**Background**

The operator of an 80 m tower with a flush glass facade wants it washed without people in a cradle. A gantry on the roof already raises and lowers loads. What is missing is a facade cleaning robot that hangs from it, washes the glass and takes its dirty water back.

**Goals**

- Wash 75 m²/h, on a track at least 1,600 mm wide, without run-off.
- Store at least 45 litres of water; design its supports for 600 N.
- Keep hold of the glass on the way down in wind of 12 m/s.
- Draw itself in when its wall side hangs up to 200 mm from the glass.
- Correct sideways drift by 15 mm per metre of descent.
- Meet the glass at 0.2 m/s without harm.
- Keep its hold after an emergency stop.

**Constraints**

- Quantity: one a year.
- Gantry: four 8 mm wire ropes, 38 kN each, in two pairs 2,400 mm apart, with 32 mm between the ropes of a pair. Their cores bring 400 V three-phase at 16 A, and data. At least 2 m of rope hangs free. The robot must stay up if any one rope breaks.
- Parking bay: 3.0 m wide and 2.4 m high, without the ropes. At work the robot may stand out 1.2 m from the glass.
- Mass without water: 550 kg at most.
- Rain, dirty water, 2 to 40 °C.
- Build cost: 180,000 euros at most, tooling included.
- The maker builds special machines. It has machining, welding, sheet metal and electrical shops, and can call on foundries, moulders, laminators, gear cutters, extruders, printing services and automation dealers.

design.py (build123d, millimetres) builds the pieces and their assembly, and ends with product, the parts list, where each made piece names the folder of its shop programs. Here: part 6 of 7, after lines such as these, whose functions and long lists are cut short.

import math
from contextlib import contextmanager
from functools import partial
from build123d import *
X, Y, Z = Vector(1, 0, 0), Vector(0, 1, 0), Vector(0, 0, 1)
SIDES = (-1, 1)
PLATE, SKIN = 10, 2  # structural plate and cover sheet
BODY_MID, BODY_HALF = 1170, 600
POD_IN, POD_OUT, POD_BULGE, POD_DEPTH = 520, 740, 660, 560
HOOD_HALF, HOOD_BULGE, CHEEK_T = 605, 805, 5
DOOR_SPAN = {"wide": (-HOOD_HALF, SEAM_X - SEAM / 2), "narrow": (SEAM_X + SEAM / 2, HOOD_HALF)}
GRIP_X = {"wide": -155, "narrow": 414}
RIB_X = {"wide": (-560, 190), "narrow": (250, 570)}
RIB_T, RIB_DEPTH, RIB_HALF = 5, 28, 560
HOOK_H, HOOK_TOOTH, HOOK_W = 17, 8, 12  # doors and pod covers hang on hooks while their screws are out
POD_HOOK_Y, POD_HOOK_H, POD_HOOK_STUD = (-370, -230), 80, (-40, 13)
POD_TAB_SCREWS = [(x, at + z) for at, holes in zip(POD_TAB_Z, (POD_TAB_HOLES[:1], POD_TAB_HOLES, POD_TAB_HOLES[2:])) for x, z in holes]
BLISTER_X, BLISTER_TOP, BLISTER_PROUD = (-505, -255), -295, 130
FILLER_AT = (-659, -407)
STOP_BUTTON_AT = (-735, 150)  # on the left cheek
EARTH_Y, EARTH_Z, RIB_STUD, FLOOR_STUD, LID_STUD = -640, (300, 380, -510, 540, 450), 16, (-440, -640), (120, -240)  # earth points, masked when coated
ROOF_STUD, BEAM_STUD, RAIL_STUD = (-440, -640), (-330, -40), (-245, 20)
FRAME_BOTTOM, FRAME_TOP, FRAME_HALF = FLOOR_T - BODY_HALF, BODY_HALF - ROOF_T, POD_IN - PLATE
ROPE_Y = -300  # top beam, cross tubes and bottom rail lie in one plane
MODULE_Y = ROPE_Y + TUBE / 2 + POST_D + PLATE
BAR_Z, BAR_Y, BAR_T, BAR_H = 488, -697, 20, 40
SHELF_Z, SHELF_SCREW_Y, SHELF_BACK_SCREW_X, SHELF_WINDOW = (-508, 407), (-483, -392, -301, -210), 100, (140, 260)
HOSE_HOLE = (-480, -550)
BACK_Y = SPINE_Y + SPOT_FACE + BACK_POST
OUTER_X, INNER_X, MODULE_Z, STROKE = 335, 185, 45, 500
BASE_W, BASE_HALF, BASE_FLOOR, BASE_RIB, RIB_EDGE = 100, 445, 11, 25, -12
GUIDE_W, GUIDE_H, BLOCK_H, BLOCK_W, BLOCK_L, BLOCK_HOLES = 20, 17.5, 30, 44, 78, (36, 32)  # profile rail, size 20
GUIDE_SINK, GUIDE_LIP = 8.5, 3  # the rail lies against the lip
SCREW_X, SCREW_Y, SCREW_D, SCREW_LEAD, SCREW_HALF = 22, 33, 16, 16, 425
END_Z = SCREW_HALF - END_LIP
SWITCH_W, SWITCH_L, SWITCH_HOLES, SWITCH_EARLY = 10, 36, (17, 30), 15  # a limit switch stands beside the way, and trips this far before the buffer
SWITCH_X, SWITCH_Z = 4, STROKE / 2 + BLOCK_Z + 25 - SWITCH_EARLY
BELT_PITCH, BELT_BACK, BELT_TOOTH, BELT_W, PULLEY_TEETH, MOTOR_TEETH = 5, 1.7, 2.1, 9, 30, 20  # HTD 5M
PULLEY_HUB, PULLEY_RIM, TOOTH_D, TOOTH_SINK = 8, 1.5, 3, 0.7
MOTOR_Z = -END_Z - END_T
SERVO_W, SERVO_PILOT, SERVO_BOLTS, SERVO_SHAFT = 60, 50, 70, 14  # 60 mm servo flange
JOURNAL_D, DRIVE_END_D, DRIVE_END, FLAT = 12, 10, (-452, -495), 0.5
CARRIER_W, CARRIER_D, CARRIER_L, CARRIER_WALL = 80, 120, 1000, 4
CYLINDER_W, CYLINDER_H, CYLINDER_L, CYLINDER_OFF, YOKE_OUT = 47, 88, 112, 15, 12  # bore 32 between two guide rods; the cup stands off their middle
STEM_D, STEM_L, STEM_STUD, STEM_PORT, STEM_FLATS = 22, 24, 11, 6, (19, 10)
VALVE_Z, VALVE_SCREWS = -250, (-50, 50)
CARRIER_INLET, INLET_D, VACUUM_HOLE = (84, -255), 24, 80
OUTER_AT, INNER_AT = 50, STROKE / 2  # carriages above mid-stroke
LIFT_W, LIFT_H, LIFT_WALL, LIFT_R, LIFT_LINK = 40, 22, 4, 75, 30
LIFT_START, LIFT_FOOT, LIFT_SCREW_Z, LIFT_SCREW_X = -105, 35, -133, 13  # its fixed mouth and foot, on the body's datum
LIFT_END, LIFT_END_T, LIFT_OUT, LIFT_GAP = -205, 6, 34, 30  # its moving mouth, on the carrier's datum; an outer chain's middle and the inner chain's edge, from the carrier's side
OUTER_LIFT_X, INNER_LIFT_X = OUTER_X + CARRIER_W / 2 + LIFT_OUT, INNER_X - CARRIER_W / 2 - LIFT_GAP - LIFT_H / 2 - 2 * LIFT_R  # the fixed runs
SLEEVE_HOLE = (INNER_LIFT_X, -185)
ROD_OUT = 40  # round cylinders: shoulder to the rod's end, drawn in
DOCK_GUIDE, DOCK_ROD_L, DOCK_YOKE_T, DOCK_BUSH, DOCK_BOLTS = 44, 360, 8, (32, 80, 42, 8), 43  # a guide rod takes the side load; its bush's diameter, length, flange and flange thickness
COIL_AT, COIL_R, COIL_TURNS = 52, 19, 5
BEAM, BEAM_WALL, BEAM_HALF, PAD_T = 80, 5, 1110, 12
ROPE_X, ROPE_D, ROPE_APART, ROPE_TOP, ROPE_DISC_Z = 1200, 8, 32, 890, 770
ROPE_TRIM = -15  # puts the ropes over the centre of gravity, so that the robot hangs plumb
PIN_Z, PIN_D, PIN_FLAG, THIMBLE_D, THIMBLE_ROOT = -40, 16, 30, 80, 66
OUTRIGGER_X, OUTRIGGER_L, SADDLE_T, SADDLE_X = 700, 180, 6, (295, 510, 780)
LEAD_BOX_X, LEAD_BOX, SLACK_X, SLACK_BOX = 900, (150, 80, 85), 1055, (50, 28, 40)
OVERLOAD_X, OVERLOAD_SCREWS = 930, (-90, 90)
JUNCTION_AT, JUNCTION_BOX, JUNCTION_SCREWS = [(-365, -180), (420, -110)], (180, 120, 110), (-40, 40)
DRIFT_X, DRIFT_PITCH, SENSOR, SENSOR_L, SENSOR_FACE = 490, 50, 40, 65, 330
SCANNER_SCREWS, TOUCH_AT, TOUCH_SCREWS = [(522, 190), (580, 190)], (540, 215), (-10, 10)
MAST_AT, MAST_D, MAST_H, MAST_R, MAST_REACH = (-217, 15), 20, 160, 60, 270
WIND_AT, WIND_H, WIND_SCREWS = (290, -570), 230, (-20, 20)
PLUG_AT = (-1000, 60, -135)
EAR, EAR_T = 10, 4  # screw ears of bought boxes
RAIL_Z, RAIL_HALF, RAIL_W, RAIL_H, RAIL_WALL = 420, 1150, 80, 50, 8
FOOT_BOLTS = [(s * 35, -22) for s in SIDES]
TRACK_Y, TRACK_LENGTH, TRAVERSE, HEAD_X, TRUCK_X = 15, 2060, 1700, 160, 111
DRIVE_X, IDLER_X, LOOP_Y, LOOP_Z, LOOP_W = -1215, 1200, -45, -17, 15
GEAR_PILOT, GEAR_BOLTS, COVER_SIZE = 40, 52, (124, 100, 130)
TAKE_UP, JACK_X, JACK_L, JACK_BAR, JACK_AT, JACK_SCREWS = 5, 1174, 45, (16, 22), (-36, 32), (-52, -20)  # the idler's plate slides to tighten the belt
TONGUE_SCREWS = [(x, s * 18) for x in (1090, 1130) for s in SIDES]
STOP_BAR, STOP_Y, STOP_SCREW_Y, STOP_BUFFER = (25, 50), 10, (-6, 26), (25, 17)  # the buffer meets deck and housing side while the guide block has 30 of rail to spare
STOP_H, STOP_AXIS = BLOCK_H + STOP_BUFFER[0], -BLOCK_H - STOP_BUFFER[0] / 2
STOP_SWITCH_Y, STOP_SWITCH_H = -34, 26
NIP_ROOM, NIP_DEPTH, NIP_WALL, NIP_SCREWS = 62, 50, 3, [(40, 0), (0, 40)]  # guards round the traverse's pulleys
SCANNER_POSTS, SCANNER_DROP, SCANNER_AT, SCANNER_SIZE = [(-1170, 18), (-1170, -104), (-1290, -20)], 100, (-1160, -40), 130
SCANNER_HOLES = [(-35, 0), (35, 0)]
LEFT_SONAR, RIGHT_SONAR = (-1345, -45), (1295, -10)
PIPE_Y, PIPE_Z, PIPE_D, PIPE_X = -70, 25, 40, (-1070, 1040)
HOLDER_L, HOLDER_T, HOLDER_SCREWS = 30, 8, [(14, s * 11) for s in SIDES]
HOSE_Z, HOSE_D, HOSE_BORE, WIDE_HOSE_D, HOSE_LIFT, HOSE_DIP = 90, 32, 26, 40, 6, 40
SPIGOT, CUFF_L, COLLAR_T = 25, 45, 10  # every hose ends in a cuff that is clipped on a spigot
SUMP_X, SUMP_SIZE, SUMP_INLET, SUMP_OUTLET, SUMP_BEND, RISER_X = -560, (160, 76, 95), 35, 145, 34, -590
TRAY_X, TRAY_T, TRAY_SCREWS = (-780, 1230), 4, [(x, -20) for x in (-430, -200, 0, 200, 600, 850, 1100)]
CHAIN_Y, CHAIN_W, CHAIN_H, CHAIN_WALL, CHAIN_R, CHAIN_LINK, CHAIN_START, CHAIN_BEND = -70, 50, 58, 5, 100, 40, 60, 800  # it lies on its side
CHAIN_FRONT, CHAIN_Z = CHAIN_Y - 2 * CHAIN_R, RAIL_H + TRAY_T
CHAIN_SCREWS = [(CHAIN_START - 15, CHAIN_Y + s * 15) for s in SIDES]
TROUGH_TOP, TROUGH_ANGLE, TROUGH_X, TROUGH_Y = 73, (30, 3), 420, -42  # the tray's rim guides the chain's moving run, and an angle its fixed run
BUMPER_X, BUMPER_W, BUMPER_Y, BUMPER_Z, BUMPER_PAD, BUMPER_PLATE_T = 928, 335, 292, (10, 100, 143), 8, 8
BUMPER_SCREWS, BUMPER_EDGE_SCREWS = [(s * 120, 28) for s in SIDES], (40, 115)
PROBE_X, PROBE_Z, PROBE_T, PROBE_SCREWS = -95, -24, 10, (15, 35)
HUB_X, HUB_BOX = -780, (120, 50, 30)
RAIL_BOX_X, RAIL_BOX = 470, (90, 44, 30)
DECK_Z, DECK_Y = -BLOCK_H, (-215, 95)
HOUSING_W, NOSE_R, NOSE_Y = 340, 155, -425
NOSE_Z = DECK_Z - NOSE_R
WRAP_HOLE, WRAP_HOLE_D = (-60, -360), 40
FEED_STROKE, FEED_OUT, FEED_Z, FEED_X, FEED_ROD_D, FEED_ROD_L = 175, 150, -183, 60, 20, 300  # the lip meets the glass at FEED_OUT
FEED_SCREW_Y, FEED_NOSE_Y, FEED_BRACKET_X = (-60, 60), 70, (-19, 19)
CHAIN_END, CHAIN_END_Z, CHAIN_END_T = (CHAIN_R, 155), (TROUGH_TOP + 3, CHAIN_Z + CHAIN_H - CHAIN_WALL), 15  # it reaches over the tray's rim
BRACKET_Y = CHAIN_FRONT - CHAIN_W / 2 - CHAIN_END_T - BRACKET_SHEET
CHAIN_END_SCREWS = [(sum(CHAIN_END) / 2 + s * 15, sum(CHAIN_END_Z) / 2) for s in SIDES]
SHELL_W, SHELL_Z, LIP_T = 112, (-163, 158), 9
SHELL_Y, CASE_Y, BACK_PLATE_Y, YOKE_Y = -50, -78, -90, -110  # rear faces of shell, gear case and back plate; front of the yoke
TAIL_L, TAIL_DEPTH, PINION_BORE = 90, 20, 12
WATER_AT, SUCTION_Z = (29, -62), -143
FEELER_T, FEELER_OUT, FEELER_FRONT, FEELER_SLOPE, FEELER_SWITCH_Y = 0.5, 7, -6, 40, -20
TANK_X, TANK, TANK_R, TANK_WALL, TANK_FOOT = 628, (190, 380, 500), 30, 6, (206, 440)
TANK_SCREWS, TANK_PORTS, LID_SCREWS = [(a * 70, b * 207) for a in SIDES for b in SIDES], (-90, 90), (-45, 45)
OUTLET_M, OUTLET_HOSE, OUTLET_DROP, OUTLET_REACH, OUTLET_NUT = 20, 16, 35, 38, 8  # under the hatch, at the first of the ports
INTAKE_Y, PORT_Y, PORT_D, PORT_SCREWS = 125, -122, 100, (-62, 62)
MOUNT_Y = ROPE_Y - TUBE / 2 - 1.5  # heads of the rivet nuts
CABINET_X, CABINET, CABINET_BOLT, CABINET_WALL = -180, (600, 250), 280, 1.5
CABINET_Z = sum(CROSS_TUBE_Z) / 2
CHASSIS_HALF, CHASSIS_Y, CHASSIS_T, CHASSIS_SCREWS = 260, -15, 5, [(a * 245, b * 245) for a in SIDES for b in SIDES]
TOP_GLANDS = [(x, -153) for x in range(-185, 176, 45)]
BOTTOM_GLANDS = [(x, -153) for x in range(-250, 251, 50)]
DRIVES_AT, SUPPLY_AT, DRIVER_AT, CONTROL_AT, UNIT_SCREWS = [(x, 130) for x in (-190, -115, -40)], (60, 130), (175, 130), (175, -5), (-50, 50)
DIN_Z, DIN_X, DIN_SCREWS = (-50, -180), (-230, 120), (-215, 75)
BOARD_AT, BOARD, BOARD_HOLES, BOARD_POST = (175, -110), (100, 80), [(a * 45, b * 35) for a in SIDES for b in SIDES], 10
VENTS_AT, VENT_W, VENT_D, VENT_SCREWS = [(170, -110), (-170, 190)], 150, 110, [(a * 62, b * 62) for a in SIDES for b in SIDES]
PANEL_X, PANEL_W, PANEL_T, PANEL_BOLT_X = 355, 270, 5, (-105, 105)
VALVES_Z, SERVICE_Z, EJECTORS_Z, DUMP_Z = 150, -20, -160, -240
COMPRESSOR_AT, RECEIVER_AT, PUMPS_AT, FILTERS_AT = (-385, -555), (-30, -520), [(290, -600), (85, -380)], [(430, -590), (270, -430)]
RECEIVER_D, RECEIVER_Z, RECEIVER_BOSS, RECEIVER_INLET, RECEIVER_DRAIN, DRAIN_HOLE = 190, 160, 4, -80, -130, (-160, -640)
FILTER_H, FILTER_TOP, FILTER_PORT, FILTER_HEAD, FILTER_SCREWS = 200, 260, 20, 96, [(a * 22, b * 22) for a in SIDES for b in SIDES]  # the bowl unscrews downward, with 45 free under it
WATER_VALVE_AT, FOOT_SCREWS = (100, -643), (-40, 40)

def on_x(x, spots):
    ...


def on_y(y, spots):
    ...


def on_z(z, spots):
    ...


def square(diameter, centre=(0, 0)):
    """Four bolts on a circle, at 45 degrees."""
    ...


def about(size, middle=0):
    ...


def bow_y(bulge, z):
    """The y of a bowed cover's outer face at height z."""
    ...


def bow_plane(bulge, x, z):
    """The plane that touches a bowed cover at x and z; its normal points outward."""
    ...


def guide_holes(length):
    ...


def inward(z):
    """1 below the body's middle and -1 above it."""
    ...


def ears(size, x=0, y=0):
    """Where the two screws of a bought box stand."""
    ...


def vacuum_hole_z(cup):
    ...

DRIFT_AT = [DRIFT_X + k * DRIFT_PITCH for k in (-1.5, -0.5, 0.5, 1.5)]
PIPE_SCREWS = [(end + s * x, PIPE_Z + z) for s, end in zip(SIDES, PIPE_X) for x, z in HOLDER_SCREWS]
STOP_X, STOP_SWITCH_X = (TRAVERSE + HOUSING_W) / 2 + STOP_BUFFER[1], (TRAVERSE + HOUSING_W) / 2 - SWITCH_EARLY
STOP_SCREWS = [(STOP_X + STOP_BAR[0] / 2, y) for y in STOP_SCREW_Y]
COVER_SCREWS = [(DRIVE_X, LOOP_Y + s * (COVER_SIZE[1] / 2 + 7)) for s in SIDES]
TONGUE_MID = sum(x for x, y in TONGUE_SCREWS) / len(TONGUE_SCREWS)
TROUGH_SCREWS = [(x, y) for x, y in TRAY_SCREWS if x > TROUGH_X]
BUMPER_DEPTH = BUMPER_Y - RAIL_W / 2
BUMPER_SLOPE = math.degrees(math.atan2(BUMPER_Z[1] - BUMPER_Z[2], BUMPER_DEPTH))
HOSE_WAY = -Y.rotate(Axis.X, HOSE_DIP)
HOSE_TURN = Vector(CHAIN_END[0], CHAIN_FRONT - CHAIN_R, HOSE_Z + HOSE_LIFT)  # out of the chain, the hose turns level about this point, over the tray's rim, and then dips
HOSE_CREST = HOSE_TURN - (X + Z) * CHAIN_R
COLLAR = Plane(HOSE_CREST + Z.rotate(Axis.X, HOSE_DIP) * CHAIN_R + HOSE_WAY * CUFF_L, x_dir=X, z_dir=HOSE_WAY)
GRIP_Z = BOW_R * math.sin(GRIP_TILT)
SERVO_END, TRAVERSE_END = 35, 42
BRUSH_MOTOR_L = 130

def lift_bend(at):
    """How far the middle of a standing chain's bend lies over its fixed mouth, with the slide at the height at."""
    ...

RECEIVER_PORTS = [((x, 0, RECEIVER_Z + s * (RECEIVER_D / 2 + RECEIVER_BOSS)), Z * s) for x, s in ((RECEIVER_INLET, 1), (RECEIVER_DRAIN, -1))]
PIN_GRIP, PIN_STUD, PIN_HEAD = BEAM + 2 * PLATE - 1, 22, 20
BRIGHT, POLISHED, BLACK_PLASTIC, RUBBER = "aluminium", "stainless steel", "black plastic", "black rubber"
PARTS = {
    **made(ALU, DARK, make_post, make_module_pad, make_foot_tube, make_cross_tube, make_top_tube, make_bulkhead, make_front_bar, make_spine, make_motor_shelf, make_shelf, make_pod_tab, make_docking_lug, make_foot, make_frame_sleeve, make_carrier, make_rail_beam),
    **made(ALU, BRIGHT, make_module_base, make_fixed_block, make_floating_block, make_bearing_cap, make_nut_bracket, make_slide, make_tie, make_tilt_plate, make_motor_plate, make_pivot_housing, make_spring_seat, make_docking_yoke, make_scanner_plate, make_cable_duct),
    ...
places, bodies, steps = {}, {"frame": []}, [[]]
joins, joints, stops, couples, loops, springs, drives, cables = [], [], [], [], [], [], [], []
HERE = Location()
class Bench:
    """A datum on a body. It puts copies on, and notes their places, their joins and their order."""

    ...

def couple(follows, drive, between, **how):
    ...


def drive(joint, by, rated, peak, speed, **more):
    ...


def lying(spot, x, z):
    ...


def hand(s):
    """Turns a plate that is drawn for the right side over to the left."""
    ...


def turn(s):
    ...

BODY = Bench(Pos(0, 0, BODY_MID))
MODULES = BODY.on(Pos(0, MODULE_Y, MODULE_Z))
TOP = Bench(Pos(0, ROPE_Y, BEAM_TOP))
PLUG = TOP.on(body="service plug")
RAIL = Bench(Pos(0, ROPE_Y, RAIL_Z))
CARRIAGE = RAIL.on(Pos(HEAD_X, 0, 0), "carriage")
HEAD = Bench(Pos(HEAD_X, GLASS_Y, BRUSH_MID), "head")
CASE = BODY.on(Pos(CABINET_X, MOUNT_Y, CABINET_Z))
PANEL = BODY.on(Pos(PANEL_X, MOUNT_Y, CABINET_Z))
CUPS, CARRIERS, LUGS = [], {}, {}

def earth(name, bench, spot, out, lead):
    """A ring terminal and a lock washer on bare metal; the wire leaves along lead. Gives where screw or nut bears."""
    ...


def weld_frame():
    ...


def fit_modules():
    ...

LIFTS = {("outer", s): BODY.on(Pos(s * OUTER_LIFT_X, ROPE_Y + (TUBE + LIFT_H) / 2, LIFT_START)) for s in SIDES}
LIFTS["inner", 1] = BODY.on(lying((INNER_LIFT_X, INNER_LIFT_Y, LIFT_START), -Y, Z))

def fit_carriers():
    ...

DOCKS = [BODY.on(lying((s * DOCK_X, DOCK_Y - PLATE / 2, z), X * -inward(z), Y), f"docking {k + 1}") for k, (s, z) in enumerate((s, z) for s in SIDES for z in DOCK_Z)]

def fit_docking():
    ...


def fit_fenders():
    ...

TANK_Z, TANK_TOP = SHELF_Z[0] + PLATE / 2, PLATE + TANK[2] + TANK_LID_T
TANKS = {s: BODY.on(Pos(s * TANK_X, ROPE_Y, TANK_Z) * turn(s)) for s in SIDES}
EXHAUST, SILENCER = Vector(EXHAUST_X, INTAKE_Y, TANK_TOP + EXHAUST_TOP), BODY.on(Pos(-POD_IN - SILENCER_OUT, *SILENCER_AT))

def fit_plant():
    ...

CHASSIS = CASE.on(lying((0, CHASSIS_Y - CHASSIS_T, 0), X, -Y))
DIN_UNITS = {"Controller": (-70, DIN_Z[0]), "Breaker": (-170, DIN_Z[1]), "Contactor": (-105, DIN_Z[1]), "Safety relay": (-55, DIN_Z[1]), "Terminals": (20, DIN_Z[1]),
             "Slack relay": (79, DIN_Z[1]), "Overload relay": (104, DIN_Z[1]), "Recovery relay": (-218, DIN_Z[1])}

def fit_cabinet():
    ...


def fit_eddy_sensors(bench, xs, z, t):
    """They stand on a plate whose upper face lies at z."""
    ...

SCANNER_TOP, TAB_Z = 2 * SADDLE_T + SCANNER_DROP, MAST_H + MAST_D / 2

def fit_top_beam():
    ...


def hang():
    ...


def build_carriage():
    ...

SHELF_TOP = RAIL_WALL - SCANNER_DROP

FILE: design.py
def fit_rail():
    r, deck = RAIL, RAIL_WALL + PLATE
    with r.aside(-Z, 40):
        r.put("Rail beam")
        r.put("Traverse rail", lying((0, TRACK_Y, 0), X, -Z), -Z)
        r.screws(5, 16, [(x, TRACK_Y, GUIDE_SINK - GUIDE_H) for x in guide_holes(TRACK_LENGTH)], Z, travel=30)
        with r.aside(-Y, 30):
            r.put("Conduit", Pos(0, PIPE_Y, PIPE_Z))
            for s, end in zip(SIDES, PIPE_X):
                r.put("Conduit holder", Pos(end, PIPE_Y, PIPE_Z) * hand(s), X * s, 45, glue="Conduit-1")
        r.screws(5, 16, on_y(-RAIL_W / 2 - HOLDER_T, PIPE_SCREWS), Y, button=True)
        sump = r.put("Sump", Pos(SUMP_X, 0, RAIL_H), Z)
        r.screws(5, 12, on_z(RAIL_H + 5, ears(SUMP_SIZE, SUMP_X)), -Z)
        r.fit("Hose cuff", [(SUMP_X + SUMP_INLET - SPIGOT, CHAIN_Y, HOSE_Z)], X, clamp=sump)
        r.fit("Hose cuff", [(RISER_X, 0, RAIL_H + SUMP_OUTLET - SPIGOT)], Z, clamp=[sump, "Standpipe-1"])
        r.screws(6, 12, earth("rail", r, (*RAIL_STUD, RAIL_H), Z, X), -Z)
        r.put("Rail box", lying((RAIL_BOX_X, RAIL_W / 2, RAIL_H / 2), X, Y), Y)
        r.screws(4, 10, on_y(RAIL_W / 2 + EAR_T, ears(RAIL_BOX, RAIL_BOX_X, RAIL_H / 2)), -Y)
        r.put("Sensor hub", Pos(HUB_X, 0, RAIL_H), Z)
        r.screws(4, 10, on_z(RAIL_H + EAR_T, ears(HUB_BOX, HUB_X)), -Z)
        with r.aside(Z, 30):
            r.put("Chain tray", Pos(0, 0, RAIL_H))
            r.unit(("Drag chain", "Chain end"), Pos(0, 0, CHAIN_Z), Z, 30, CARRIAGE.body, Pos(HEAD_X, 0, -CHAIN_Z))
            r.screws(5, 8, on_z(RAIL_H, CHAIN_SCREWS), Z, button=True)
        r.put("Chain guide", Pos(0, TROUGH_Y, CHAIN_Z), Z)
        r.screws(5, 16, on_z(CHAIN_Z + TROUGH_ANGLE[1], TROUGH_SCREWS), -Z, button=True)
        r.screws(5, 10, on_z(CHAIN_Z, [spot for spot in TRAY_SCREWS if spot not in TROUGH_SCREWS]), -Z, button=True)
        for s in SIDES:
            bumper = r.on(Pos(s * BUMPER_X, RAIL_W / 2, 0))
            bumper.put("Bumper plate", HERE, Y)
            bumper.screws(6, 16, on_y(BUMPER_PLATE_T, BUMPER_SCREWS), -Y)
            with bumper.aside(Y, 30):
                case = bumper.put("Bumper case")
                bumper.put("Bumper lid", Pos(0, 0, BUMPER_Z[2]) * Rot(BUMPER_SLOPE, 0, 0), Z, weld=case)
                bumper.put("Bumper pad", Pos(0, BUMPER_DEPTH, sum(BUMPER_Z[:2]) / 2), Y, glue=case)
            for k in SIDES:
                bumper.screws(4, 10, [(k * BUMPER_W / 2, BUMPER_PLATE_T / 2, z) for z in BUMPER_EDGE_SCREWS], X * -k, button=True)
        r.put("Probe arm", Pos(PROBE_X, RAIL_W / 2, 0), Y)
        r.screws(6, 16, [(PROBE_X, RAIL_W / 2 + PROBE_T, z) for z in PROBE_SCREWS], -Y)
        fit_eddy_sensors(r.on(Pos(PROBE_X, 0, PROBE_Z) * hand(-1)), [0], 0, PROBE_T)
    r.screws(8, 60, [(s * OUTER_X + x, y, 0) for s in SIDES for x, y in FOOT_BOLTS], Z)
    with CARRIAGE.aside(-X, HEAD_X + TRACK_LENGTH / 2 + HOUSING_W / 2):
        striker, clamp = build_carriage()
    CARRIAGE.screws(5, 16, on_y(BRACKET_Y, CHAIN_END_SCREWS), Y, button=True)
    ends = []
    for s, name in zip(SIDES, ("Drive plate", "Idler plate")):
        with r.aside(-Z, 30):
            r.put("Stop block", Pos(s * STOP_SCREWS[0][0], 0, 0))
            ends += r.fit("Traverse buffer", [(s * STOP_X, STOP_Y, STOP_AXIS)], X * -s, 20)
        r.screws(6, 65, [(s * x, y, -STOP_H) for x, y in STOP_SCREWS], Z)
        r.put("Traverse switch", lying((s * STOP_SWITCH_X, STOP_SWITCH_Y, 0), X * -s, -Z), -Z)
        r.screws(3, 16, [(s * (STOP_SWITCH_X - x), STOP_SWITCH_Y, -SWITCH_W) for x in SWITCH_HOLES], Z)
        r.put(name, Pos(s * RAIL_HALF, 0, RAIL_WALL), X * s, 90)
    r.put("Tongue nut", Pos(TONGUE_MID, 0, deck), X, 90)
    for s, length in zip(SIDES, (16, 25)):
        r.screws(6, length, [(s * x, y, 0) for x, y in TONGUE_SCREWS], Z, button=True)
    r.put("Jack block", Pos(JACK_X, 0, deck), X, 150)
    r.screws(5, 16, [(JACK_X, y, RAIL_WALL) for y in JACK_SCREWS], Z)
    shaft, idler, hub = r.on(body="traverse pulley"), r.on(body="idler pulley"), LOOP_Z + LOOP_W / 2 + 1 + PULLEY_RIM + PULLEY_HUB
    motor = r.unit(("Traverse servo", "Traverse shaft"), Pos(DRIVE_X, LOOP_Y, deck), Z, 50, shaft.body)
    r.screws(5, 20, on_z(RAIL_WALL, square(GEAR_BOLTS, (DRIVE_X, LOOP_Y))), Z)
    shaft.put("Servo key", Pos(DRIVE_X, LOOP_Y, deck + SERVO_END - TRAVERSE_END), -Y, 5, press=motor[1])
    wheel = shaft.put("Traverse pulley", Pos(DRIVE_X, LOOP_Y, hub) * hand(-1), -Z)
    shaft.fit("Set screw", [(DRIVE_X, LOOP_Y + SERVO_SHAFT / 2 - FLAT + 6, hub - PULLEY_HUB / 2)], Y)
    r.put("Motor cover", Pos(DRIVE_X, LOOP_Y, deck), Z, 140)
    r.screws(5, 12, on_z(deck + 5, COVER_SCREWS), -Z)
    other = idler.fit("Idler pulley", [(IDLER_X, LOOP_Y, RAIL_WALL)], -Z)[0]
    r.fit("Axle screw", [(IDLER_X, LOOP_Y, RAIL_WALL)], -Z, 60)
    r.fit("Axle nut", [(IDLER_X, LOOP_Y, deck)], Z, 8)
    loop = r.put("Traverse belt", Pos(DRIVE_X, LOOP_Y, LOOP_Z), "wound")  # an open length with both ends in the clamp, drawn as a loop
    r.fit("Nut", [(JACK_X + JACK_BAR[0] / 2, *JACK_AT)], X, 8)
    r.fit("Jack screw", [(RAIL_HALF + JACK_L, *JACK_AT)], X, JACK_L + 2)
    for s, x in zip(SIDES, (DRIVE_X, IDLER_X)):
        guard = r.on(Pos(x, LOOP_Y, RAIL_WALL) * turn(s))
        guard.put("Pulley guard", HERE, -Z, NIP_DEPTH + 5)
        guard.screws(5, 12, on_z(-5, NIP_SCREWS), Z, button=True)
    r.fit("Scanner standoff", on_z(RAIL_WALL, SCANNER_POSTS), -Z, 12)
    r.put("Scanner shelf", Pos(*SCANNER_AT, SHELF_TOP - SADDLE_T), -Z)
    r.screws(6, 16, on_z(SHELF_TOP - SADDLE_T, SCANNER_POSTS), Z)
    r.put("Laser scanner", Pos(*SCANNER_AT, SHELF_TOP - SADDLE_T), -Z)
    r.screws(6, 16, [(SCANNER_AT[0] + x, SCANNER_AT[1] + y, SHELF_TOP) for x, y in SCANNER_HOLES], -Z)
    for at, z, t, horn in ((LEFT_SONAR, SHELF_TOP, SADDLE_T, "White horn"), (RIGHT_SONAR, deck, PLATE, "Blue horn")):
        r.put("Sonar", Pos(*at, z), Z, 50)
        r.fit("Large panel nut", [(*at, z - t)], -Z, 45)
        r.put(horn, Pos(*at, z - t - 8), -Z)
    r.slide("traverse", CARRIAGE.body, (HEAD_X, TRACK_Y, DECK_Z), X, [-TRAVERSE / 2 - HEAD_X, TRAVERSE / 2 - HEAD_X], [(striker, end) for end in ends])
    for bench, x in ((shaft, DRIVE_X), (idler, IDLER_X)):
        r.joint(bench.body, "hinge", bench.body, (x, LOOP_Y, LOOP_Z), Z)
    couple(shaft.body, "traverse", [wheel, clamp], ratio=-360 / (PULLEY_TEETH * BELT_PITCH), belt=loop)
    couple(idler.body, shaft.body, [other, wheel], belt=loop)
    drive("traverse", motor, 240, 700, 300)


DOOR_STUDS = {s: Vector(x - s * RIB_T / 2, bow_y(HOOD_BULGE, EARTH_Z[0]) + RIB_STUD, EARTH_Z[0]) for s, x in zip(SIDES, (RIB_X["wide"][0], RIB_X["narrow"][1]))}


def close_covers():
    b = BODY
    for s, name in zip(SIDES, ("Left pod cover", "Right pod cover")):
        with b.aside([Z * (HOOK_TOOTH - 1), X * (s * 240)], 0):
            cover = b.put(name, Pos(s * POD_OUT, 0, 0))
            b.put("Pod hook", [Pos(s * POD_OUT, y, SHELF_Z[1] + PLATE / 2) * turn(s) for y in POD_HOOK_Y], X * -s, weld=cover)
            b.put("Pod strip", Pos(s * POD_OUT, 0, 0) * hand(s), -Y, weld=cover)
            stud_at = Vector(s * (POD_OUT + POD_HOOK_STUD[0]), POD_HOOK_Y[0] - RIB_T / 2, SHELF_Z[1] + PLATE / 2 + POD_HOOK_STUD[1])
            b.screws(6, 16, earth(("pod", s), b, stud_at, -Y, X * -s), Y)
            b.fit("Nut", [stud_at + Y * RIB_T], Y, 10)
        b.screws(5, 12, [(s * POD_OUT, y, z) for y in SHELF_SCREW_Y for z in SHELF_Z], X * -s, button=True)
        b.screws(5, 12, [(s * (POD_IN + SHELF_BACK_SCREW_X), 0, z) for z in SHELF_Z], -Y, button=True)
        b.screws(4, 10, [(s * (POD_IN + x), 0, z) for x, z in POD_TAB_SCREWS], -Y, button=True)
    for side, which, name in zip(SIDES, DOOR_SPAN, ("Wide door", "Narrow door")):
        with b.aside([Vector(0, -HOOK_TOOTH / 2, HOOK_TOOTH + 2), Y * -150], 0):
            skin = b.put(name)
            b.put("Door rib", [Pos(x, -HOOD_BULGE, 0) for x in RIB_X[which]], Y, weld=skin)
            b.screws(6, 16, earth(("door", side), b, DOOR_STUDS[side], X * -side, Y), X * side, path=[X * (-side * 20), Y * 200])
            b.fit("Nut", [DOOR_STUDS[side] + X * (side * RIB_T)], X * side, 10)
            if which == "wide":
                b.put("Blister", Pos(sum(BLISTER_X) / 2, 0, 0), -Y, weld=skin)
            for s in SIDES:
                b.put("Grip", Pos(GRIP_X[which], BAR_Y, s * BAR_Z) * hand(s), bow_plane(HOOD_BULGE, 0, s * GRIP_Z).z_dir, 70, glue=skin)
        b.washered(6, 20, [(GRIP_X[which], BAR_Y - 4, s * BAR_Z) for s in SIDES], Y, 60)


def fit_cheeks():
    for s, name in zip(SIDES, ("Left hood cheek", "Hood cheek")):
        BODY.put(name, Pos(s * (HOOD_HALF - CHEEK_T / 2), 0, 0), X * s)
        BODY.screws(5, 16, [(s * HOOD_HALF, BAR_Y + BAR_T / 2, k * BAR_Z + z) for k in SIDES for z in about(BAR_H / 2)], X * -s, button=True)
        BODY.fit("Coupling", on_x(s * HOOD_HALF, [FILLER_AT]), X * s)
        BODY.fit("Small panel nut", on_x(s * (HOOD_HALF - CHEEK_T), [FILLER_AT]), X * -s, 20)
    BODY.fit("Stop button", on_x(-HOOD_HALF, [STOP_BUTTON_AT]), -X, 50)
    BODY.fit("Small panel nut", on_x(CHEEK_T - HOOD_HALF, [STOP_BUTTON_AT]), X, 45)


# Cables and hoses. Plugs, ports and ties, and the leads of the cylinders' magnetic switches, are left off

LEAD, EARTH, AIR, HOT_AIR, WATER, SUCTION = RUBBER, "green plastic", "blue plastic", POLISHED, "white plastic", "#c8822d rubber"


def rounded(d, *route):
    """A cable's points through the corners of route, each on the bench named before it; corners are rounded."""
    corners = []
    for item in route:
        if isinstance(item, Bench):
            bench = item
        elif not corners or Vector(bench.spot(item)) != corners[-1][1]:
            corners.append((bench.body, Vector(bench.spot(item))))
    through = []
    for k, ((first, a), (second, b)) in enumerate(zip(corners, corners[1:])):
        way, room = (b - a).normalized(), min(4 * d, 0.48 * (b - a).length)
        through += [[first, list(a + way * (room if k else 0)), list(way)], [second, list(b - way * (room if k < len(corners) - 2 else 0)), list(way)]]
    return through


def lay(d, finish, *route):
    """Lays a cable, and gives its points, to which more may be added."""
    cables.append({"d": d, "finish": finish, "through": rounded(d, *route)})
    return cables[-1]["through"]


def passing(bench, point, way):
    return [bench.body, bench.spot(point), bench.way(Vector(way).normalized())]


def arc(bench, centre, start, onward, angles):
    """Points round a circle, from centre + start, which it leaves along onward."""
    return [passing(bench, centre + start * math.cos(a) + onward * start.length * math.sin(a), onward * math.cos(a) - start.normalized() * math.sin(a)) for a in map(math.radians, angles)]


def to_lug(name):
    bench, barrel, before = LUGS[name]
    return bench, before, barrel


def gland(glands, k, out):
    """A point on the axis of one of the cabinet's glands, out from its mouth, on the body's datum."""
    s = 1 if glands is TOP_GLANDS else -1
    return CABINET_X + glands[k][0], MOUNT_Y + glands[k][1], CABINET_Z + s * (CABINET[0] / 2 + 26 + out)


def leave(glands, k, unit_at, out=50):
    """From a unit's terminals in the cabinet, out through a gland."""
    x, y, z = gland(glands, k, -75)
    return CHASSIS, unit_at, (*unit_at[:2], 200), BODY, (x, MOUNT_Y - 220, z), (x, y, z), gland(glands, k, out)


DRIVE_PLUGS = [(x, z, 150) for x, z in DRIVES_AT]
BREAKER, CONTACTOR, RELAY, TERMINALS = [(*DIN_UNITS[name], h) for name, h in (("Breaker", 75), ("Contactor", 95), ("Safety relay", 110), ("Terminals", 60))]
TRIPS = [(*DIN_UNITS[f"{name} relay"], 110) for name in ("Slack", "Overload", "Recovery")]
SUPPLY, CONTROL, BRUSH_DRIVER = (*SUPPLY_AT, 130), (*CONTROL_AT, 110), (*DRIVER_AT, 45)
BUS = [(x, DIN_Z[0], 90) for x in range(-190, 60, 18)]
VALVE_X = range(-99, 100, 22)
FITTING_TIP = STEM_FLATS[0] / 2 + 13
RISER_WAY, WINDOW_Z = (170, -400), 230  # between cabinet and air panel; through spine and tilt plate


def valve(k, port, out):
    """From a port of the valve terminal, straight out to out."""
    z = VALVES_Z + 20 * port
    return PANEL, (VALVE_X[k], -PANEL_T - 80, z), (VALVE_X[k], out, z)


def wire_cabinet():
    board, lid = [(BOARD_AT[0] + x, BOARD_AT[1], BOARD_POST + 11) for x in (-43, 43)], CABINET[1] + CHASSIS_Y - CHASSIS_T
    mains = [(BREAKER, CONTACTOR), (BREAKER, CONTROL), (BREAKER, TERMINALS), (CONTACTOR, SUPPLY), (CONTACTOR, TERMINALS)]
    control = [(CONTROL, BUS[0]), (CONTROL, RELAY), (CONTROL, TERMINALS), (RELAY, CONTACTOR), (RELAY, BUS[13]), (BUS[2], board[0]), (BUS[3], TERMINALS)]
    control += [(source, relay) for relay in TRIPS for source in (CONTROL, BUS[7])] + [(TRIPS[-1], RELAY)]
    power = [(SUPPLY, TERMINALS), (SUPPLY, BRUSH_DRIVER), (RELAY, BRUSH_DRIVER), (BUS[1], BRUSH_DRIVER)]
    for start, end in mains + control + power + [(source, plug) for plug in DRIVE_PLUGS for source in (CONTACTOR, RELAY, BUS[4])]:
        lay(5, LEAD, CHASSIS, start, (*start[:2], 180), (*end[:2], 180), end)
    fan = VENTS_AT[0][0], VENTS_AT[0][1] - VENT_D / 2 + 2.5
    lay(5, LEAD, CHASSIS, TERMINALS, (*TERMINALS[:2], 160), (*fan, 160), (*fan, lid + 10))
    lay(7, LEAD, *leave(TOP_GLANDS, 7, RELAY, 45), (-50, -658, 531), (-480, -658, 531), (-480, -658, STOP_BUTTON_AT[1]), (-480, *STOP_BUTTON_AT), (45 - HOOD_HALF, *STOP_BUTTON_AT))
    lay(5, LEAD, *leave(BOTTOM_GLANDS, 1, RELAY, 80), (PANEL_X, -360, -246), PANEL, (0, -33.5, DUMP_Z - 25))
    (x, y), top = JUNCTION_AT[0], gland(TOP_GLANDS, 0, 0)
    lay(12, LEAD, *leave(TOP_GLANDS, 0, BREAKER)[:-1], TOP, (x, y, SADDLE_T))
    signals = BOARD_AT[0] - 29, BOARD_AT[1] - 35.5, BOARD_POST + 9
    for k, source, dx, dy in ((1, board[1], 9, 6), (1, signals, 10, 0), (2, BUS[5], 9, -6)):
        lay(6, LEAD, *leave(TOP_GLANDS, k, source, 40), (top[0] + dx + 2, top[1] + dy, top[2] + 70), TOP, (x + dx, y + dy, SADDLE_T))
    lay(7, LEAD, *leave(TOP_GLANDS, 8, RELAY, 62), (-5, -510, top[2] + 62), (x - 7, -510, top[2] + 62), (x - 7, top[1] - 7, top[2] + 85), TOP, (x - 7, y - 7, SADDLE_T))
    for k, relay in enumerate(TRIPS):
        lay(4, LEAD, *leave(TOP_GLANDS, (8, 7, 2)[k], relay, 28), (x + 40, -500 - 5 * k, top[2] + 40), (x + 4 * k - 2, top[1] - 11, top[2] + 75), TOP, (x + 4 * k - 2, y - 11, SADDLE_T))
    lay(7, LEAD, *leave(TOP_GLANDS, 3, BUS[6], 55), (*WIND_AT, 541), (*WIND_AT, BODY_HALF))
    for k, source in enumerate((CONTROL, BUS[8])):
        lay(7, LEAD, *leave(TOP_GLANDS, 4 + k, source, 30), (PANEL_X - 30 * k, -380, 516), PANEL, (-30 * k, -53.5, VALVES_Z + 55))
    lay(5, LEAD, PANEL, (-60, -25, VALVES_Z - 55), (-60, -25, SERVICE_Z + 75))
    lay(5, LEAD, PANEL, (-100, -25, VALVES_Z - 55), (-100, -25, EJECTORS_Z), (-70, -25, EJECTORS_Z))


def wire_earth():
    """Doors and pod covers have slack, so that each can be set down beside its place."""
    (x, y), roof = JUNCTION_AT[0], LUGS["roof"]
    lay(5, EARTH, CHASSIS, TERMINALS, (*TERMINALS[:2], 150), (LID_STUD[0], -160, 170), *to_lug("lid"))
    lay(6, EARTH, *leave(TOP_GLANDS, 6, TERMINALS, 30), (-95, EARTH_Y, 516), (-490, EARTH_Y, 516), *to_lug("frame"))
    lay(5, EARTH, *LUGS["frame's foot"], *to_lug("floor"))
    lay(5, EARTH, *roof[:2], (LUGS["frame's top"][1].X, EARTH_Y, roof[1].Z), *LUGS["frame's top"][:2])
    lay(5, EARTH, *LUGS["beam"], (x - 13, y + 6, BEAM_STUD[1]), (x - 9, y + 6, SADDLE_T))
    lay(5, EARTH, *leave(BOTTOM_GLANDS, 5, TERMINALS, 62), *down_to_rail(-165), RAIL, (-165, RAIL_STUD[1], LUGS["rail"][1].Z), *to_lug("rail"))
    for s in SIDES:
        lay(5, EARTH, *LUGS["door", s], (s * (POD_IN + 30), -710, 0), (s * (POD_IN + 20), EARTH_Y, 0), *to_lug(("frame", s)))
        lay(5, EARTH, *LUGS["pod", s], (s * 600, -380, 570), (s * 690, -450, 570), (s * 690, -520, 570), (s * (POD_IN + 20), -540, EARTH_Z[4]), *to_lug(("frame's side", s)))


def wire_top_beam():
    t = TOP
    for s, (x, y) in zip(SIDES, JUNCTION_AT):
        back, lead_end = y + JUNCTION_BOX[1] / 2, LEAD_BOX_X + LEAD_BOX[0] / 2
        for k in SIDES:
            rope, lane = ROPE_TRIM + k * ROPE_APART / 2, ROPE_TRIM + k * 34
            lay(8, LEAD, t, (s * (ROPE_X - 14), rope, 120), (s * (ROPE_X - 45), lane, 125), (s * (ROPE_X - 110), lane, 165 + 10 * k), (s * (lead_end + 45), k * 22, 105), (s * lead_end, k * 22, 105))
            lay(5, LEAD, t, (s * (SLACK_X - 10), k * 30, 60), (s * (SLACK_X - 10), k * 70, 60), (s * 940, k * 75, 75), (s * 940, k * 40, 75))
        lay(12, LEAD, t, (s * (LEAD_BOX_X - LEAD_BOX[0] / 2), -22, 70), (s * 770, -22, 70), (s * 770, -145, 25), (x + s * JUNCTION_BOX[0] / 2, -145, 25))
        head = -BEAM / 2 - PLATE - PIN_HEAD
        loop = [(-1340, head - 35, PIN_Z), (-1340, head - 35, PIN_Z + 42), (-1100, head - 35, 20)] if s < 0 else [(1100, head - 35, PIN_Z), (1070, -62, 20)]
        lay(5, LEAD, t, (s * ROPE_X, head, PIN_Z), (s * ROPE_X, head - 35, PIN_Z), *loop, (s * 1050, -62, 20), (s * (OVERLOAD_X + 78), -62, 20))
        lay(5, LEAD, t, (s * (OVERLOAD_X - 55), -80, 20), (s * (OVERLOAD_X - 55), -115, 20), (s * 860, -100, 85), (s * 860, -40, 85))
        for k, drift in enumerate(DRIFT_AT):
            lay(5, LEAD, t, (s * drift, SENSOR_FACE - SENSOR_L - 12, SCANNER_TOP + 20), (s * drift, 155, SCANNER_TOP + 20), (s * (385 + 8 * k), 90, 70), (s * (385 + 8 * k), back, 70))
        lay(5, LEAD, t, (s * TOUCH_AT[0], TOUCH_AT[1] - 9, SCANNER_TOP + 45), (s * TOUCH_AT[0], 155, SCANNER_TOP + 45), (s * 420, 90, 85), (s * 420, back, 85))
    (left, y), (right, _) = JUNCTION_AT
    lay(12, LEAD, t, (right - JUNCTION_BOX[0] / 2, -70, 25), (left + 20, -70, 25), (left + 20, y + JUNCTION_BOX[1] / 2, 40))
    lay(5, LEAD, t, (MAST_AT[0], SENSOR_FACE - SENSOR_L - 12, TAB_Z + 26), (MAST_AT[0], 60, TAB_Z + 8), (left + 50, -30, 90), (left + 50, y + JUNCTION_BOX[1] / 2, 90))
    lay(9, LEAD, t, (-950, 40, 105), (-950, 90, 105), (PLUG_AT[0], PLUG_AT[1], 0), PLUG, PLUG_AT)
    spare = (((-1100, -50, -50), (0, -1, -1)), ((-1040, -110, -200), (1, 0, -0.6)), ((-850, -110, -190), (1, 0, 0.8)), ((-740, -100, -60), (1, 0, 1)))
    cables.append({"d": 6, "finish": "grey rubber", "through": [[t.body, t.spot(spot), list(Vector(way).normalized())] for spot, way in spare]})  # a spare length of lead, tied up at both ends


def to_wall_side(k, x):
    """From under the cabinet up beside it, and through the windows of spine and tilt plate."""
    (way_x, way_y), z = RISER_WAY, WINDOW_Z + 14 * k
    return (way_x, way_y - 14 * k, gland(BOTTOM_GLANDS, 0, 50)[2]), (way_x, way_y - 14 * k, z), (way_x, ROPE_Y, z), (x, ROPE_Y, z), (x, -195, z)


def wire_modules():
    b, tilting = BODY, BODY.on(body="tilt plate")
    y, plug = MODULE_Y + SCREW_Y, SCREW_X + SERVO_W / 2 + 12
    lay(11, LEAD, *leave(BOTTOM_GLANDS, 10, DRIVE_PLUGS[0]), *to_wall_side(0, 55), (110, -195, 130), (110, y, MODULE_Z + MOTOR_Z + 120), (plug, y, MODULE_Z + MOTOR_Z + 120))
    lay(11, LEAD, *leave(BOTTOM_GLANDS, 9, DRIVE_PLUGS[1]), *to_wall_side(1, -20), tilting, (-115, y, 270), (-115, y, MODULE_Z - MOTOR_Z - 120), (-plug, y, MODULE_Z - MOTOR_Z - 120))
    for k in SIDES:
        end, y, level = MODULE_Z + k * (END_Z - 8), MODULE_Y + BASE_FLOOR + SWITCH_W / 2, -230 + 5 * k
        for on, hole, source, lane, x in ((b, 3, BUS[11], -440, SWITCH_X - OUTER_X), (tilting, 8, BUS[12], 252, INNER_X - SWITCH_X)):
            lay(4, LEAD, *leave(BOTTOM_GLANDS, hole, source, 64), (lane, -420, level), (lane, -250, level), on, (lane, -250, end), (lane, y, end), (x, y, end), (x, y, MODULE_Z + k * (SWITCH_Z + SWITCH_L)))
    for k, (x, r) in enumerate(((-83, 19), (-30, 17), (33, 19))):
        lay(6, AIR, *valve(0, k - 1, -140), b, (195, -466, -200 - 8 * k), (195, -375 + 8 * k, -255), (x, -375 + 8 * k, -255), BODY.on(body="tilt cylinder"), (x, ROPE_Y - r, -255))
    for k, ((pair, s), c) in enumerate(CARRIERS.items()):  # air and bus in one sleeve, which is tied at both ends of its chain
        (y, z), low, source = CARRIER_INLET, (-190, -190, -176, -204)[k], (*valve(6 + k, 0, -130), b)
        if pair == "outer":
            lift, at, lane, side = LIFTS[pair, s], OUTER_AT, 0, s
            sleeve = lay(12, LEAD, *source, (PANEL_X + VALVE_X[6 + k], -456, low), (s * OUTER_LIFT_X, -350, low), lift, (0, 0, low - LIFT_START), (0, 0, 0))
        else:
            lift, at, lane, side, (x, hole) = LIFTS[pair, 1], INNER_AT, -8 * s, -s, SLEEVE_HOLE
            sleeve = lay(12, LEAD, *source, (PANEL_X + VALVE_X[6 + k], -456, low), (x, -400, low), (x, -330, hole - 6 - 7 * s), (x, BACK_Y - 40, hole - 6 - 7 * s))
            sleeve += [passing(b, (x, BACK_Y, hole - 1 - 7 * s), (0, 1, 0.4)), passing(lift, (lane, 0, -LIFT_FOOT), Z)]
        mouth = Vector(lift.spot((lane, 2 * LIFT_R, MODULE_Z + at + LIFT_END - LIFT_START))) - Vector(c.spot((0, 0, 0)))
        sleeve += arc(lift, Vector(lane, LIFT_R, lift_bend(at)), -Y * LIFT_R, Z, range(0, 181, 45)) + [passing(c, mouth, -Z)]
        if abs(mouth.X) > INNER_X:
            sleeve.append(passing(c, (mouth.X - 50, y - 30, z), (-1, 0.3, 0)))
        sleeve += [passing(c, (side * (CARRIER_W / 2 + 2), y, z), X * -side), passing(c, (-10 * side, CARRIER_WALL + 60, z), (-side, -1, 0))]
    for c, cup, z in CUPS:
        hole, port, way, stem = vacuum_hole_z(z), VALVE_Z + (65 if z > VALVE_Z else -65), inward(z), CYLINDER_L + YOKE_OUT + STEM_PORT
        x, face = 30 if z > 0 else 20 if z < 0 else 14, z + way * (CYLINDER_OFF + CYLINDER_H / 2)
        lay(4, AIR, cup, (0, FITTING_TIP, stem), (0, VACUUM_HOLE - 9, stem + 14), (0, VACUUM_HOLE + 4, stem + 22), c, (0, CARRIER_D + 14, hole), (0, 85, hole), (x, 58, hole), (x, 58, port))
        for y, lane in ((20, 28), (92, 60)):
            lay(6, AIR, c, (-12, y, face), (-12, y, face + way * 25), (-x, lane, face + way * 50), (-x, lane, port))
    for k, dock in enumerate(DOCKS):
        x, _, z = dock.spot((0, 0, 0))
        z, s, port = z - BODY_MID, 1 if x > 0 else -1, -52 + 35 * k
        lane, front = (-300 if z < 0 else 562), -616 - 9 * k
        for j, y in enumerate((-425, -130)):
            out, level = x + s * (62 + 16 * j), lane + 9 * j
            lay(8, AIR, *valve(2 + k, j, front + 9 * j - MOUNT_Y), b, (PANEL_X + VALVE_X[2 + k], front + 9 * j, level), (out, front, level), (out, -425, level), (out, -425, z), (out, y, z), (x + s * 19, y, z))
        lug, last, stem = dock.on(body="frame"), 4 * COIL_TURNS - 2, ROD_OUT + DOCK_YOKE_T + STEM_PORT
        tube = lay(4, AIR, PANEL, (port, -PANEL_T - 70, EJECTORS_Z), (port, -270 - 5 * k, EJECTORS_Z), b, (PANEL_X + port, -596 - 5 * k, lane - 10), (x + s * 45, -350, lane - 10), (x + s * 45, -350, z + inward(z) * 35), (x + s * 45, -200, z + inward(z) * 35),
                   lug, (s * -inward(z) * 45, -COIL_AT + 25, -85), (COIL_R, -COIL_AT + 25, -40))
        for j in range(last + 1):  # a coil lengthens with the stroke
            tube += arc(lug if j < last / 2 else dock, Vector(0, -COIL_AT, -35 + (stem + 35) * j / last), X * COIL_R, -Y, [90 * j])
        tube.append(passing(dock, (0, -FITTING_TIP, stem), Y))

def pipe_plant():
    """Water: right tank, strainer, pump, fine filter, water valve, drip valve, head, suction hose, sump, left tank, strainer, coarse filter, second pump, right tank."""
    b, floor, top = BODY, FRAME_BOTTOM, TANK_Z + TANK_TOP
    (cx, cy), (rx, ry), ((px, py), (qx, qy)), (fine, coarse) = COMPRESSOR_AT, RECEIVER_AT, PUMPS_AT, FILTERS_AT
    lay(8, LEAD, *leave(BOTTOM_GLANDS, 2, TERMINALS), (cx, cy + 20, -260), (cx, cy + 20, floor + 143))
    lay(8, LEAD, *leave(BOTTOM_GLANDS, 0, TERMINALS), (-450, -540, -216), (-570, -540, -216), (-570, -540, top + 100), (-TANK_X, -540, top + 100), (-TANK_X, ROPE_Y - INTAKE_Y - 36, top + 100))
    for k, (x, y) in zip((7, 8), PUMPS_AT):
        lay(7, LEAD, *leave(BOTTOM_GLANDS, k, TERMINALS, 110), (x - 40, y, -320), (x - 40, y, floor + 95))
    lay(5, LEAD, *leave(BOTTOM_GLANDS, 7, TERMINALS, 95), (*WATER_VALVE_AT, -320), (*WATER_VALVE_AT, floor + 86))
    lay(5, LEAD, b, (TANK_X - 38, ROPE_Y + INTAKE_Y, top + 30), (545, ROPE_Y + INTAKE_Y, top + 30), (545, -450, top + 30), (490, -450, top + 30), (490, -450, CABINET_Z + VALVES_Z + 20), PANEL, (135, -45, VALVES_Z + 20), (110, -45, VALVES_Z + 20))  # level switch
    inlet, drain = [Vector(rx, ry, floor) + Vector(spot) + out * 27 for spot, out in RECEIVER_PORTS]
    lay(10, HOT_AIR, b, (cx + 65, cy, floor + 230), (cx + 65, cy, inlet.Z), (inlet.X - 90, ry, inlet.Z), inlet - X * 20)  # PTFE in stainless braid; the air cools in the receiver
    lay(6, AIR, b, drain - Y * 18, (*DRAIN_HOLE, drain.Z), (*DRAIN_HOLE, -BODY_HALF - 6))  # condensate
    lay(5, LEAD, *leave(BOTTOM_GLANDS, 1, TERMINALS, 95), (-250, -440, -300), (-250, -440, drain.Z), (-250, ry, drain.Z), drain - X * 15)
    lay(10, AIR, b, (rx + 80, ry, floor + RECEIVER_Z + RECEIVER_D / 2), (rx + 80, ry, -280), (200, -372, -280), (200, -372, CABINET_Z + SERVICE_Z), PANEL, (-80, -45.5, SERVICE_Z))
    lay(8, AIR, PANEL, (80, -45, SERVICE_Z - 30), (130, -45, SERVICE_Z - 30), (130, -45, DUMP_Z), (60, -45, DUMP_Z))
    lay(8, AIR, PANEL, (-60, -58, DUMP_Z), (-140, -58, DUMP_Z), (-140, -58, VALVES_Z), (-110, -58, VALVES_Z))
    lay(8, AIR, PANEL, (80, -45, SERVICE_Z), (118, -45, SERVICE_Z), (118, -45, EJECTORS_Z), (70, -45, EJECTORS_Z))
    (hy, hz), (fy, fz), ports, reach = HOSE_HOLE, FILLER_AT, floor + FILTER_TOP - FILTER_PORT, FILTER_HEAD / 2
    lane, low, under = hy - 6, hz - 8, TANK_Z - 67
    outlet = lambda s: (s * TANK_X, ROPE_Y + s * TANK_PORTS[0] - OUTLET_REACH, TANK_Z - OUTLET_DROP)
    port = lambda s: [(s * TANK_X, ROPE_Y + s * TANK_PORTS[1], z) for z in (TANK_Z - 24, under)]
    lay(OUTLET_HOSE, WATER, b, outlet(1), (TANK_X, lane, TANK_Z - OUTLET_DROP), (POD_IN + 30, lane, low), (px + 58, lane, low), (px + 58, py + 45, low))
    lay(9, WATER, b, (px + 58, py, floor + 102), (px + 58, py, ports), (fine[0] - reach, fine[1], ports))
    lay(6, WATER, b, (fine[0] + reach, fine[1], ports), (497, fine[1], ports), (497, -655, ports), (180, -655, ports), (180, WATER_VALVE_AT[1], floor + 33), (WATER_VALVE_AT[0] + 30, WATER_VALVE_AT[1], floor + 33))
    lay(OUTLET_HOSE, WATER, b, outlet(-1), (-TANK_X, -335, TANK_Z - OUTLET_DROP), (-668, -385, low), (-668, lane, low), (-490, lane, low), (-450, -463, low), (-330, -463, low), (-270, -400, -450), (150, -400, -450), (150, coarse[1], ports), (coarse[0] - reach, coarse[1], ports))
    lay(9, WATER, b, (coarse[0] + reach, coarse[1], ports), (360, coarse[1], ports), (360, coarse[1], -470), (360, qy + 28, -536), (qx + 85, qy + 28, -536))
    lay(9, WATER, b, (qx + 58, qy, floor + 102), (qx + 58, qy, -445), (200, qy + 28, -420), (385, qy + 28, -420), (385, hy + 10, -480), (460, hy + 10, hz + 8), (555, hy + 10, hz + 8), (555, port(1)[1][1], under), *reversed(port(1)))
    lay(9, WATER, b, (HOOD_HALF - 22, fy, fz), (545, fy, fz), (545, -505, fz), (385, -505, fz), (385, -411, -450))  # the filler joins the return
    lay(9, WATER, b, *port(-1), (-589, -410, under), (-589, -455, -532), (-589, fy, -532), (-545, fy, -490), (-545, fy, fz), (22 - HOOD_HALF, fy, fz))  # rinses the left tank out through its drain cock
    start, end = Vector(TANKS[-1].spot(EXHAUST)) - Z * BODY_MID, Vector(SILENCER.spot(Z * SPIGOT)) - Z * BODY_MID
    half = Vector(end.X - start.X, end.Y - start.Y) / 2
    exhaust = lay(HOSE_D, RUBBER, b, start, start + Z * 10)  # the turbine's wet air leaves under the body
    exhaust += arc(b, start + half + Z * (CUFF_L - SPIGOT), -half, Z, range(0, 181, 45)) + [passing(b, end, -Z)]


def down_to_rail(x):
    """Between the foot tube and the floor's rim."""
    return (x, -370, -300), (x, -370, -535), (x, ROPE_Y, -535)


def wire_rail():
    """Fixed leads keep clear of the tray, on which the drag chain rolls."""
    r = RAIL
    hub = [(HUB_X + x, 0, RAIL_H + HUB_BOX[2]) for x in range(-48, 49, 16)]
    lay(10, LEAD, *leave(BOTTOM_GLANDS, 4, DRIVE_PLUGS[2]), *down_to_rail(-205), r, (-205, 0, 125), (-440, 0, 125), (-460, 54, 125), (-690, 54, 125), (-720, 28, 125), (-1040, 28, 125), (-1110, LOOP_Y, 106), (DRIVE_X + SERVO_W / 2 + 12, LOOP_Y, 106))
    lay(7, LEAD, *leave(BOTTOM_GLANDS, 5, BUS[9]), *down_to_rail(-185), r, (-185, 0, 105), (-440, 0, 105), (-460, 52, 105), (-680, 52, 105), (hub[6][0], 0, 112), hub[6])
    behind = lambda y, z: ((-420, y, 44), (-450, y, z), (-690, y, z))
    switch = lambda s: [(s * x, y, -5) for x, y in ((STOP_SWITCH_X, STOP_SWITCH_Y), (1072, STOP_SWITCH_Y), (1072, 55), (1110, 55))]
    box = [RAIL_BOX_X + s * RAIL_BOX[0] / 2 for s in SIDES]
    lay(5, LEAD, r, *switch(1), (1110, 55, 64), (1110, 24, 64), (570, 24, 64), (550, 58, 64), (550, 58, 35), (box[1], 58, 35))
    for k, (start, *route) in enumerate((
            ((SCANNER_AT[0] + SCANNER_SIZE / 2, -60, -130), (-1060, -60, -130), (-1075, -125, -70), (-1075, -125, 118), (-1020, -15, 118)),
            ((*LEFT_SONAR, SHELF_TOP + 60), (*LEFT_SONAR, 20), (-1300, 50, 60), (-1130, 25, 65)),
            (*switch(-1), (-1110, 55, 70), (-1080, 15, 70)),
            ((*RIGHT_SONAR, RAIL_WALL + PLATE + 60), (*RIGHT_SONAR, 105), (1250, RIGHT_SONAR[1], 105), (1250, RIGHT_SONAR[1], 38), (1250, -75, 38), (1120, -75, 38), (1080, PIPE_Y, PIPE_Z), (-1110, PIPE_Y, PIPE_Z), (-1110, PIPE_Y, 70), (-1060, -5, 76)),
            ((box[0], 58, 35), (400, 58, 35), (380, 58, 44), *behind(58, 60)),
            ((PROBE_X, SENSOR_FACE - SENSOR_L - 12, PROBE_Z - 20), (PROBE_X, 190, PROBE_Z - 20), (PROBE_X - 40, 160, PROBE_Z - 20), (PROBE_X - 40, 110, PROBE_Z + 10), (PROBE_X - 40, 67, 40), *behind(67, 72)))):
        lay(5, LEAD, r, start, *route, (hub[k][0], 0, 112), hub[k])


def through_chain(y, z):
    """A line's points round the chain's bend, from y in its fixed run."""
    middle = CHAIN_Y - CHAIN_R
    return arc(RAIL, Vector(CHAIN_BEND, middle, z), Y * (y - middle), X, range(0, 181, 45))


def wire_head():
    """Five lines lie on the chain's floor, and the suction hose over its divider."""
    r, c, h, b = RAIL, CARRIAGE, HEAD, BODY
    (vx, vy), motor_tail, side, front = WATER_VALVE_AT, (0, BACK_PLATE_Y - BRUSH_MOTOR_L, -10), SHELL_W / 2 + 3, FEELER_SWITCH_Y
    feed = lambda y, z: (c, (-25, -300, z), (-25, y, z), (-25, y, FEED_Z), (-15.5, y, FEED_Z))  # under the rods' path
    lines = (
        (8, LEAD, leave(BOTTOM_GLANDS, 6, BRUSH_DRIVER), (c, (-20, -260, -280), h, (0, motor_tail[1] - 60, -10), motor_tail)),
        (4, LEAD, leave(BOTTOM_GLANDS, 6, BUS[10], 62), (c, (-60, -240, -290), h, (-65, -200, -50), (-65, -85, -50), (-65, -85, -135), (-side, -60, -135), (-side, front, -135), (-side, front, -23))),
        (6, WATER, (b, (vx - 30, vy, FRAME_BOTTOM + 33), (20, vy, FRAME_BOTTOM + 33), (20, vy, -330), (20, -400, -330)), (c, (20, -260, -310), h, (WATER_AT[0], -200, WATER_AT[1]), (WATER_AT[0], BACK_PLATE_Y - 40, WATER_AT[1]))),
        *[(6, AIR, (*valve(1, j, -155), b, (205 + 8 * j, -481, -240)), feed(y, -215 - 8 * j)) for j, y in enumerate((FEED_NOSE_Y - FEED_STROKE - 57, FEED_NOSE_Y - 13))])
    for k, (d, finish, source, end) in enumerate(lines):
        x, y, z, lane = -130 + 12 * k, CHAIN_Y - 15.5 + 8 * k, CHAIN_Z + CHAIN_WALL + d / 2 + 0.2, WRAP_HOLE[0] + 10 * (k - 2)
        drop, back, over = Vector(WRAP_HOLE) + (X * 9).rotate(Axis.Z, 180 - 72 * k), 2 * (CHAIN_Y - CHAIN_R) - y, TROUGH_TOP + 13
        line = lay(d, finish, *source, *down_to_rail(x), r, (x, 0, z), (x, y, z), (CHAIN_START, y, z))
        line += through_chain(y, z) + rounded(d, c, (CHAIN_END[0], back, z), (CHAIN_END[0] - 25, back, z), (lane + 60, back, over), (lane, back, over), (lane, drop.Y, over), drop + Z * (DECK_Z + 25), drop - Z * 170, *end)
    for s, end, start in ((-1, SHELL_Z[1] + 3, 37), (1, SHELL_Z[1] + 3, 37), (1, SHELL_Z[0] - 3, -23)):  # the feelers' lead goes on from switch to switch
        lay(3, LEAD, h, (s * side, front, start), (s * side, front, end), (s * 30, front, end))
    hose = lay(HOSE_D, SUCTION, r, (SUMP_X + SUMP_INLET, CHAIN_Y, HOSE_Z), (CHAIN_START, CHAIN_Y, HOSE_Z))
    hose += through_chain(CHAIN_Y, HOSE_Z) + [passing(c, (CHAIN_END[0], CHAIN_FRONT, HOSE_Z), -X)] + arc(c, HOSE_TURN, Y * CHAIN_R, -X, (45,))
    hose += arc(c, HOSE_CREST, Z * CHAIN_R, -Y, (0, HOSE_DIP)) + [passing(c, COLLAR.origin - HOSE_WAY * SPIGOT, HOSE_WAY)]
    reach, tail = NOSE_R + 23, SHELL_Y + TAIL_DEPTH - TAIL_L
    hose = lay(WIDE_HOSE_D, SUCTION, c, *[COLLAR.origin + HOSE_WAY * (COLLAR_T + length) for length in (SPIGOT, CUFF_L)])
    hose += arc(c, Vector(0, NOSE_Y, NOSE_Z), Z * reach, -Y, (60, 90, 135, 180)) + [passing(c, (0, -250, NOSE_Z - reach), Y)] + [passing(h, (0, y, SUCTION_Z), Y) for y in (tail + SPIGOT - CUFF_L, tail)]


def copies(name):
    shape = PARTS[name][0]()
    return [place * shape for place in places[name]]


if __name__ == "__main__":
    for stage in (weld_frame, fit_modules, fit_carriers, fit_docking, fit_fenders, fit_top_beam, fit_plant, fit_cabinet, fit_rail, fit_cheeks, close_covers, hang,
                  wire_cabinet, wire_earth, wire_top_beam, wire_modules, pipe_plant, wire_rail, wire_head):
        stage()
    assembly = Compound(children=[
        *copies("Bulkhead"),  # Bulkhead
        *copies("Foot tube"),  # Foot tube
        *copies("Cross tube"),  # Cross tube
        *copies("Top tube"),  # Top tube
        *copies("Frame sleeve"),  # Frame sleeve
        *copies("Front bar"),  # Front bar
        *copies("Spine"),  # Spine
        *copies("Motor shelf"),  # Motor shelf
        *copies("Post"),  # Post
        *copies("Module pad"),  # Module pad
        *copies("Foot"),  # Foot
        *copies("Shelf"),  # Shelf
        *copies("Docking lug"),  # Docking lug
        *copies("Pod tab"),  # Pod tab
        *copies("Earth lug"),  # Earth lug
        *copies("Lock washer"),  # Lock washer
        *copies("Cap screw M6x12"),  # Cap screw M6x12
        *copies("Rivet nut"),  # Rivet nut
        *copies("Module base"),  # Module base
        *copies("Module rail"),  # Module rail
        *copies("Cap screw M5x16"),  # Cap screw M5x16
        *copies("Guide block"),  # Guide block
        *copies("Fixed block"),  # Fixed block
        *copies("Buffer"),  # Buffer
        *copies("Ball screw"),  # Ball screw
        *copies("Ball nut"),  # Ball nut
        *copies("V-ring"),  # V-ring
        *copies("Nut bracket"),  # Nut bracket
        *copies("Cap screw M4x20"),  # Cap screw M4x20
        *copies("Floating block"),  # Floating block
        *copies("Block dowel"),  # Block dowel
        *copies("Cap screw M5x50"),  # Cap screw M5x50
        *copies("Bearing 6001 outer ring"),  # Bearing 6001 outer ring
        *copies("Bearing 6001 inner ring"),  # Bearing 6001 inner ring
        *copies("Screw circlip"),  # Screw circlip
        *copies("End cap"),  # End cap
        *copies("Bearing cap"),  # Bearing cap
        *copies("Cap screw M4x12"),  # Cap screw M4x12
        *copies("Screw lock nut"),  # Screw lock nut
        *copies("Screw key"),  # Screw key
        *copies("Screw pulley"),  # Screw pulley
        *copies("Set screw"),  # Set screw
        *copies("Limit switch"),  # Limit switch
        *copies("Cap screw M3x16"),  # Cap screw M3x16
        *copies("Slide"),  # Slide
        *copies("Cap screw M5x20"),  # Cap screw M5x20
        *copies("Wide washer"),  # Wide washer
        *copies("Cap screw M6x60"),  # Cap screw M6x60
        *copies("Pivot housing"),  # Pivot housing
        *copies("Bearing 6005 outer ring"),  # Bearing 6005 outer ring
        *copies("Bearing 6005 inner ring"),  # Bearing 6005 inner ring
        *copies("Cap screw M6x20"),  # Cap screw M6x20
        *copies("Tail stud"),  # Tail stud
        *copies("Stud nut"),  # Stud nut
        *copies("Bobbin"),  # Bobbin
        *copies("Tilt plate"),  # Tilt plate
        *copies("Pivot shaft"),  # Pivot shaft
        *copies("Rod stud"),  # Rod stud
        *copies("Motor plate"),  # Motor plate
        *copies("Servo"),  # Servo
        *copies("Servo shaft"),  # Servo shaft
        *copies("Servo key"),  # Servo key
        *copies("Servo pulley"),  # Servo pulley
        *copies("Inner belt"),  # Inner belt
        *copies("Tension sleeve"),  # Tension sleeve
        *copies("Tension roller"),  # Tension roller
        *copies("Cap screw M8x60"),  # Cap screw M8x60
        *copies("Roller washer"),  # Roller washer
        *copies("Roller nut"),  # Roller nut
        *copies("Guard standoff"),  # Guard standoff
        *copies("Inner belt guard"),  # Inner belt guard
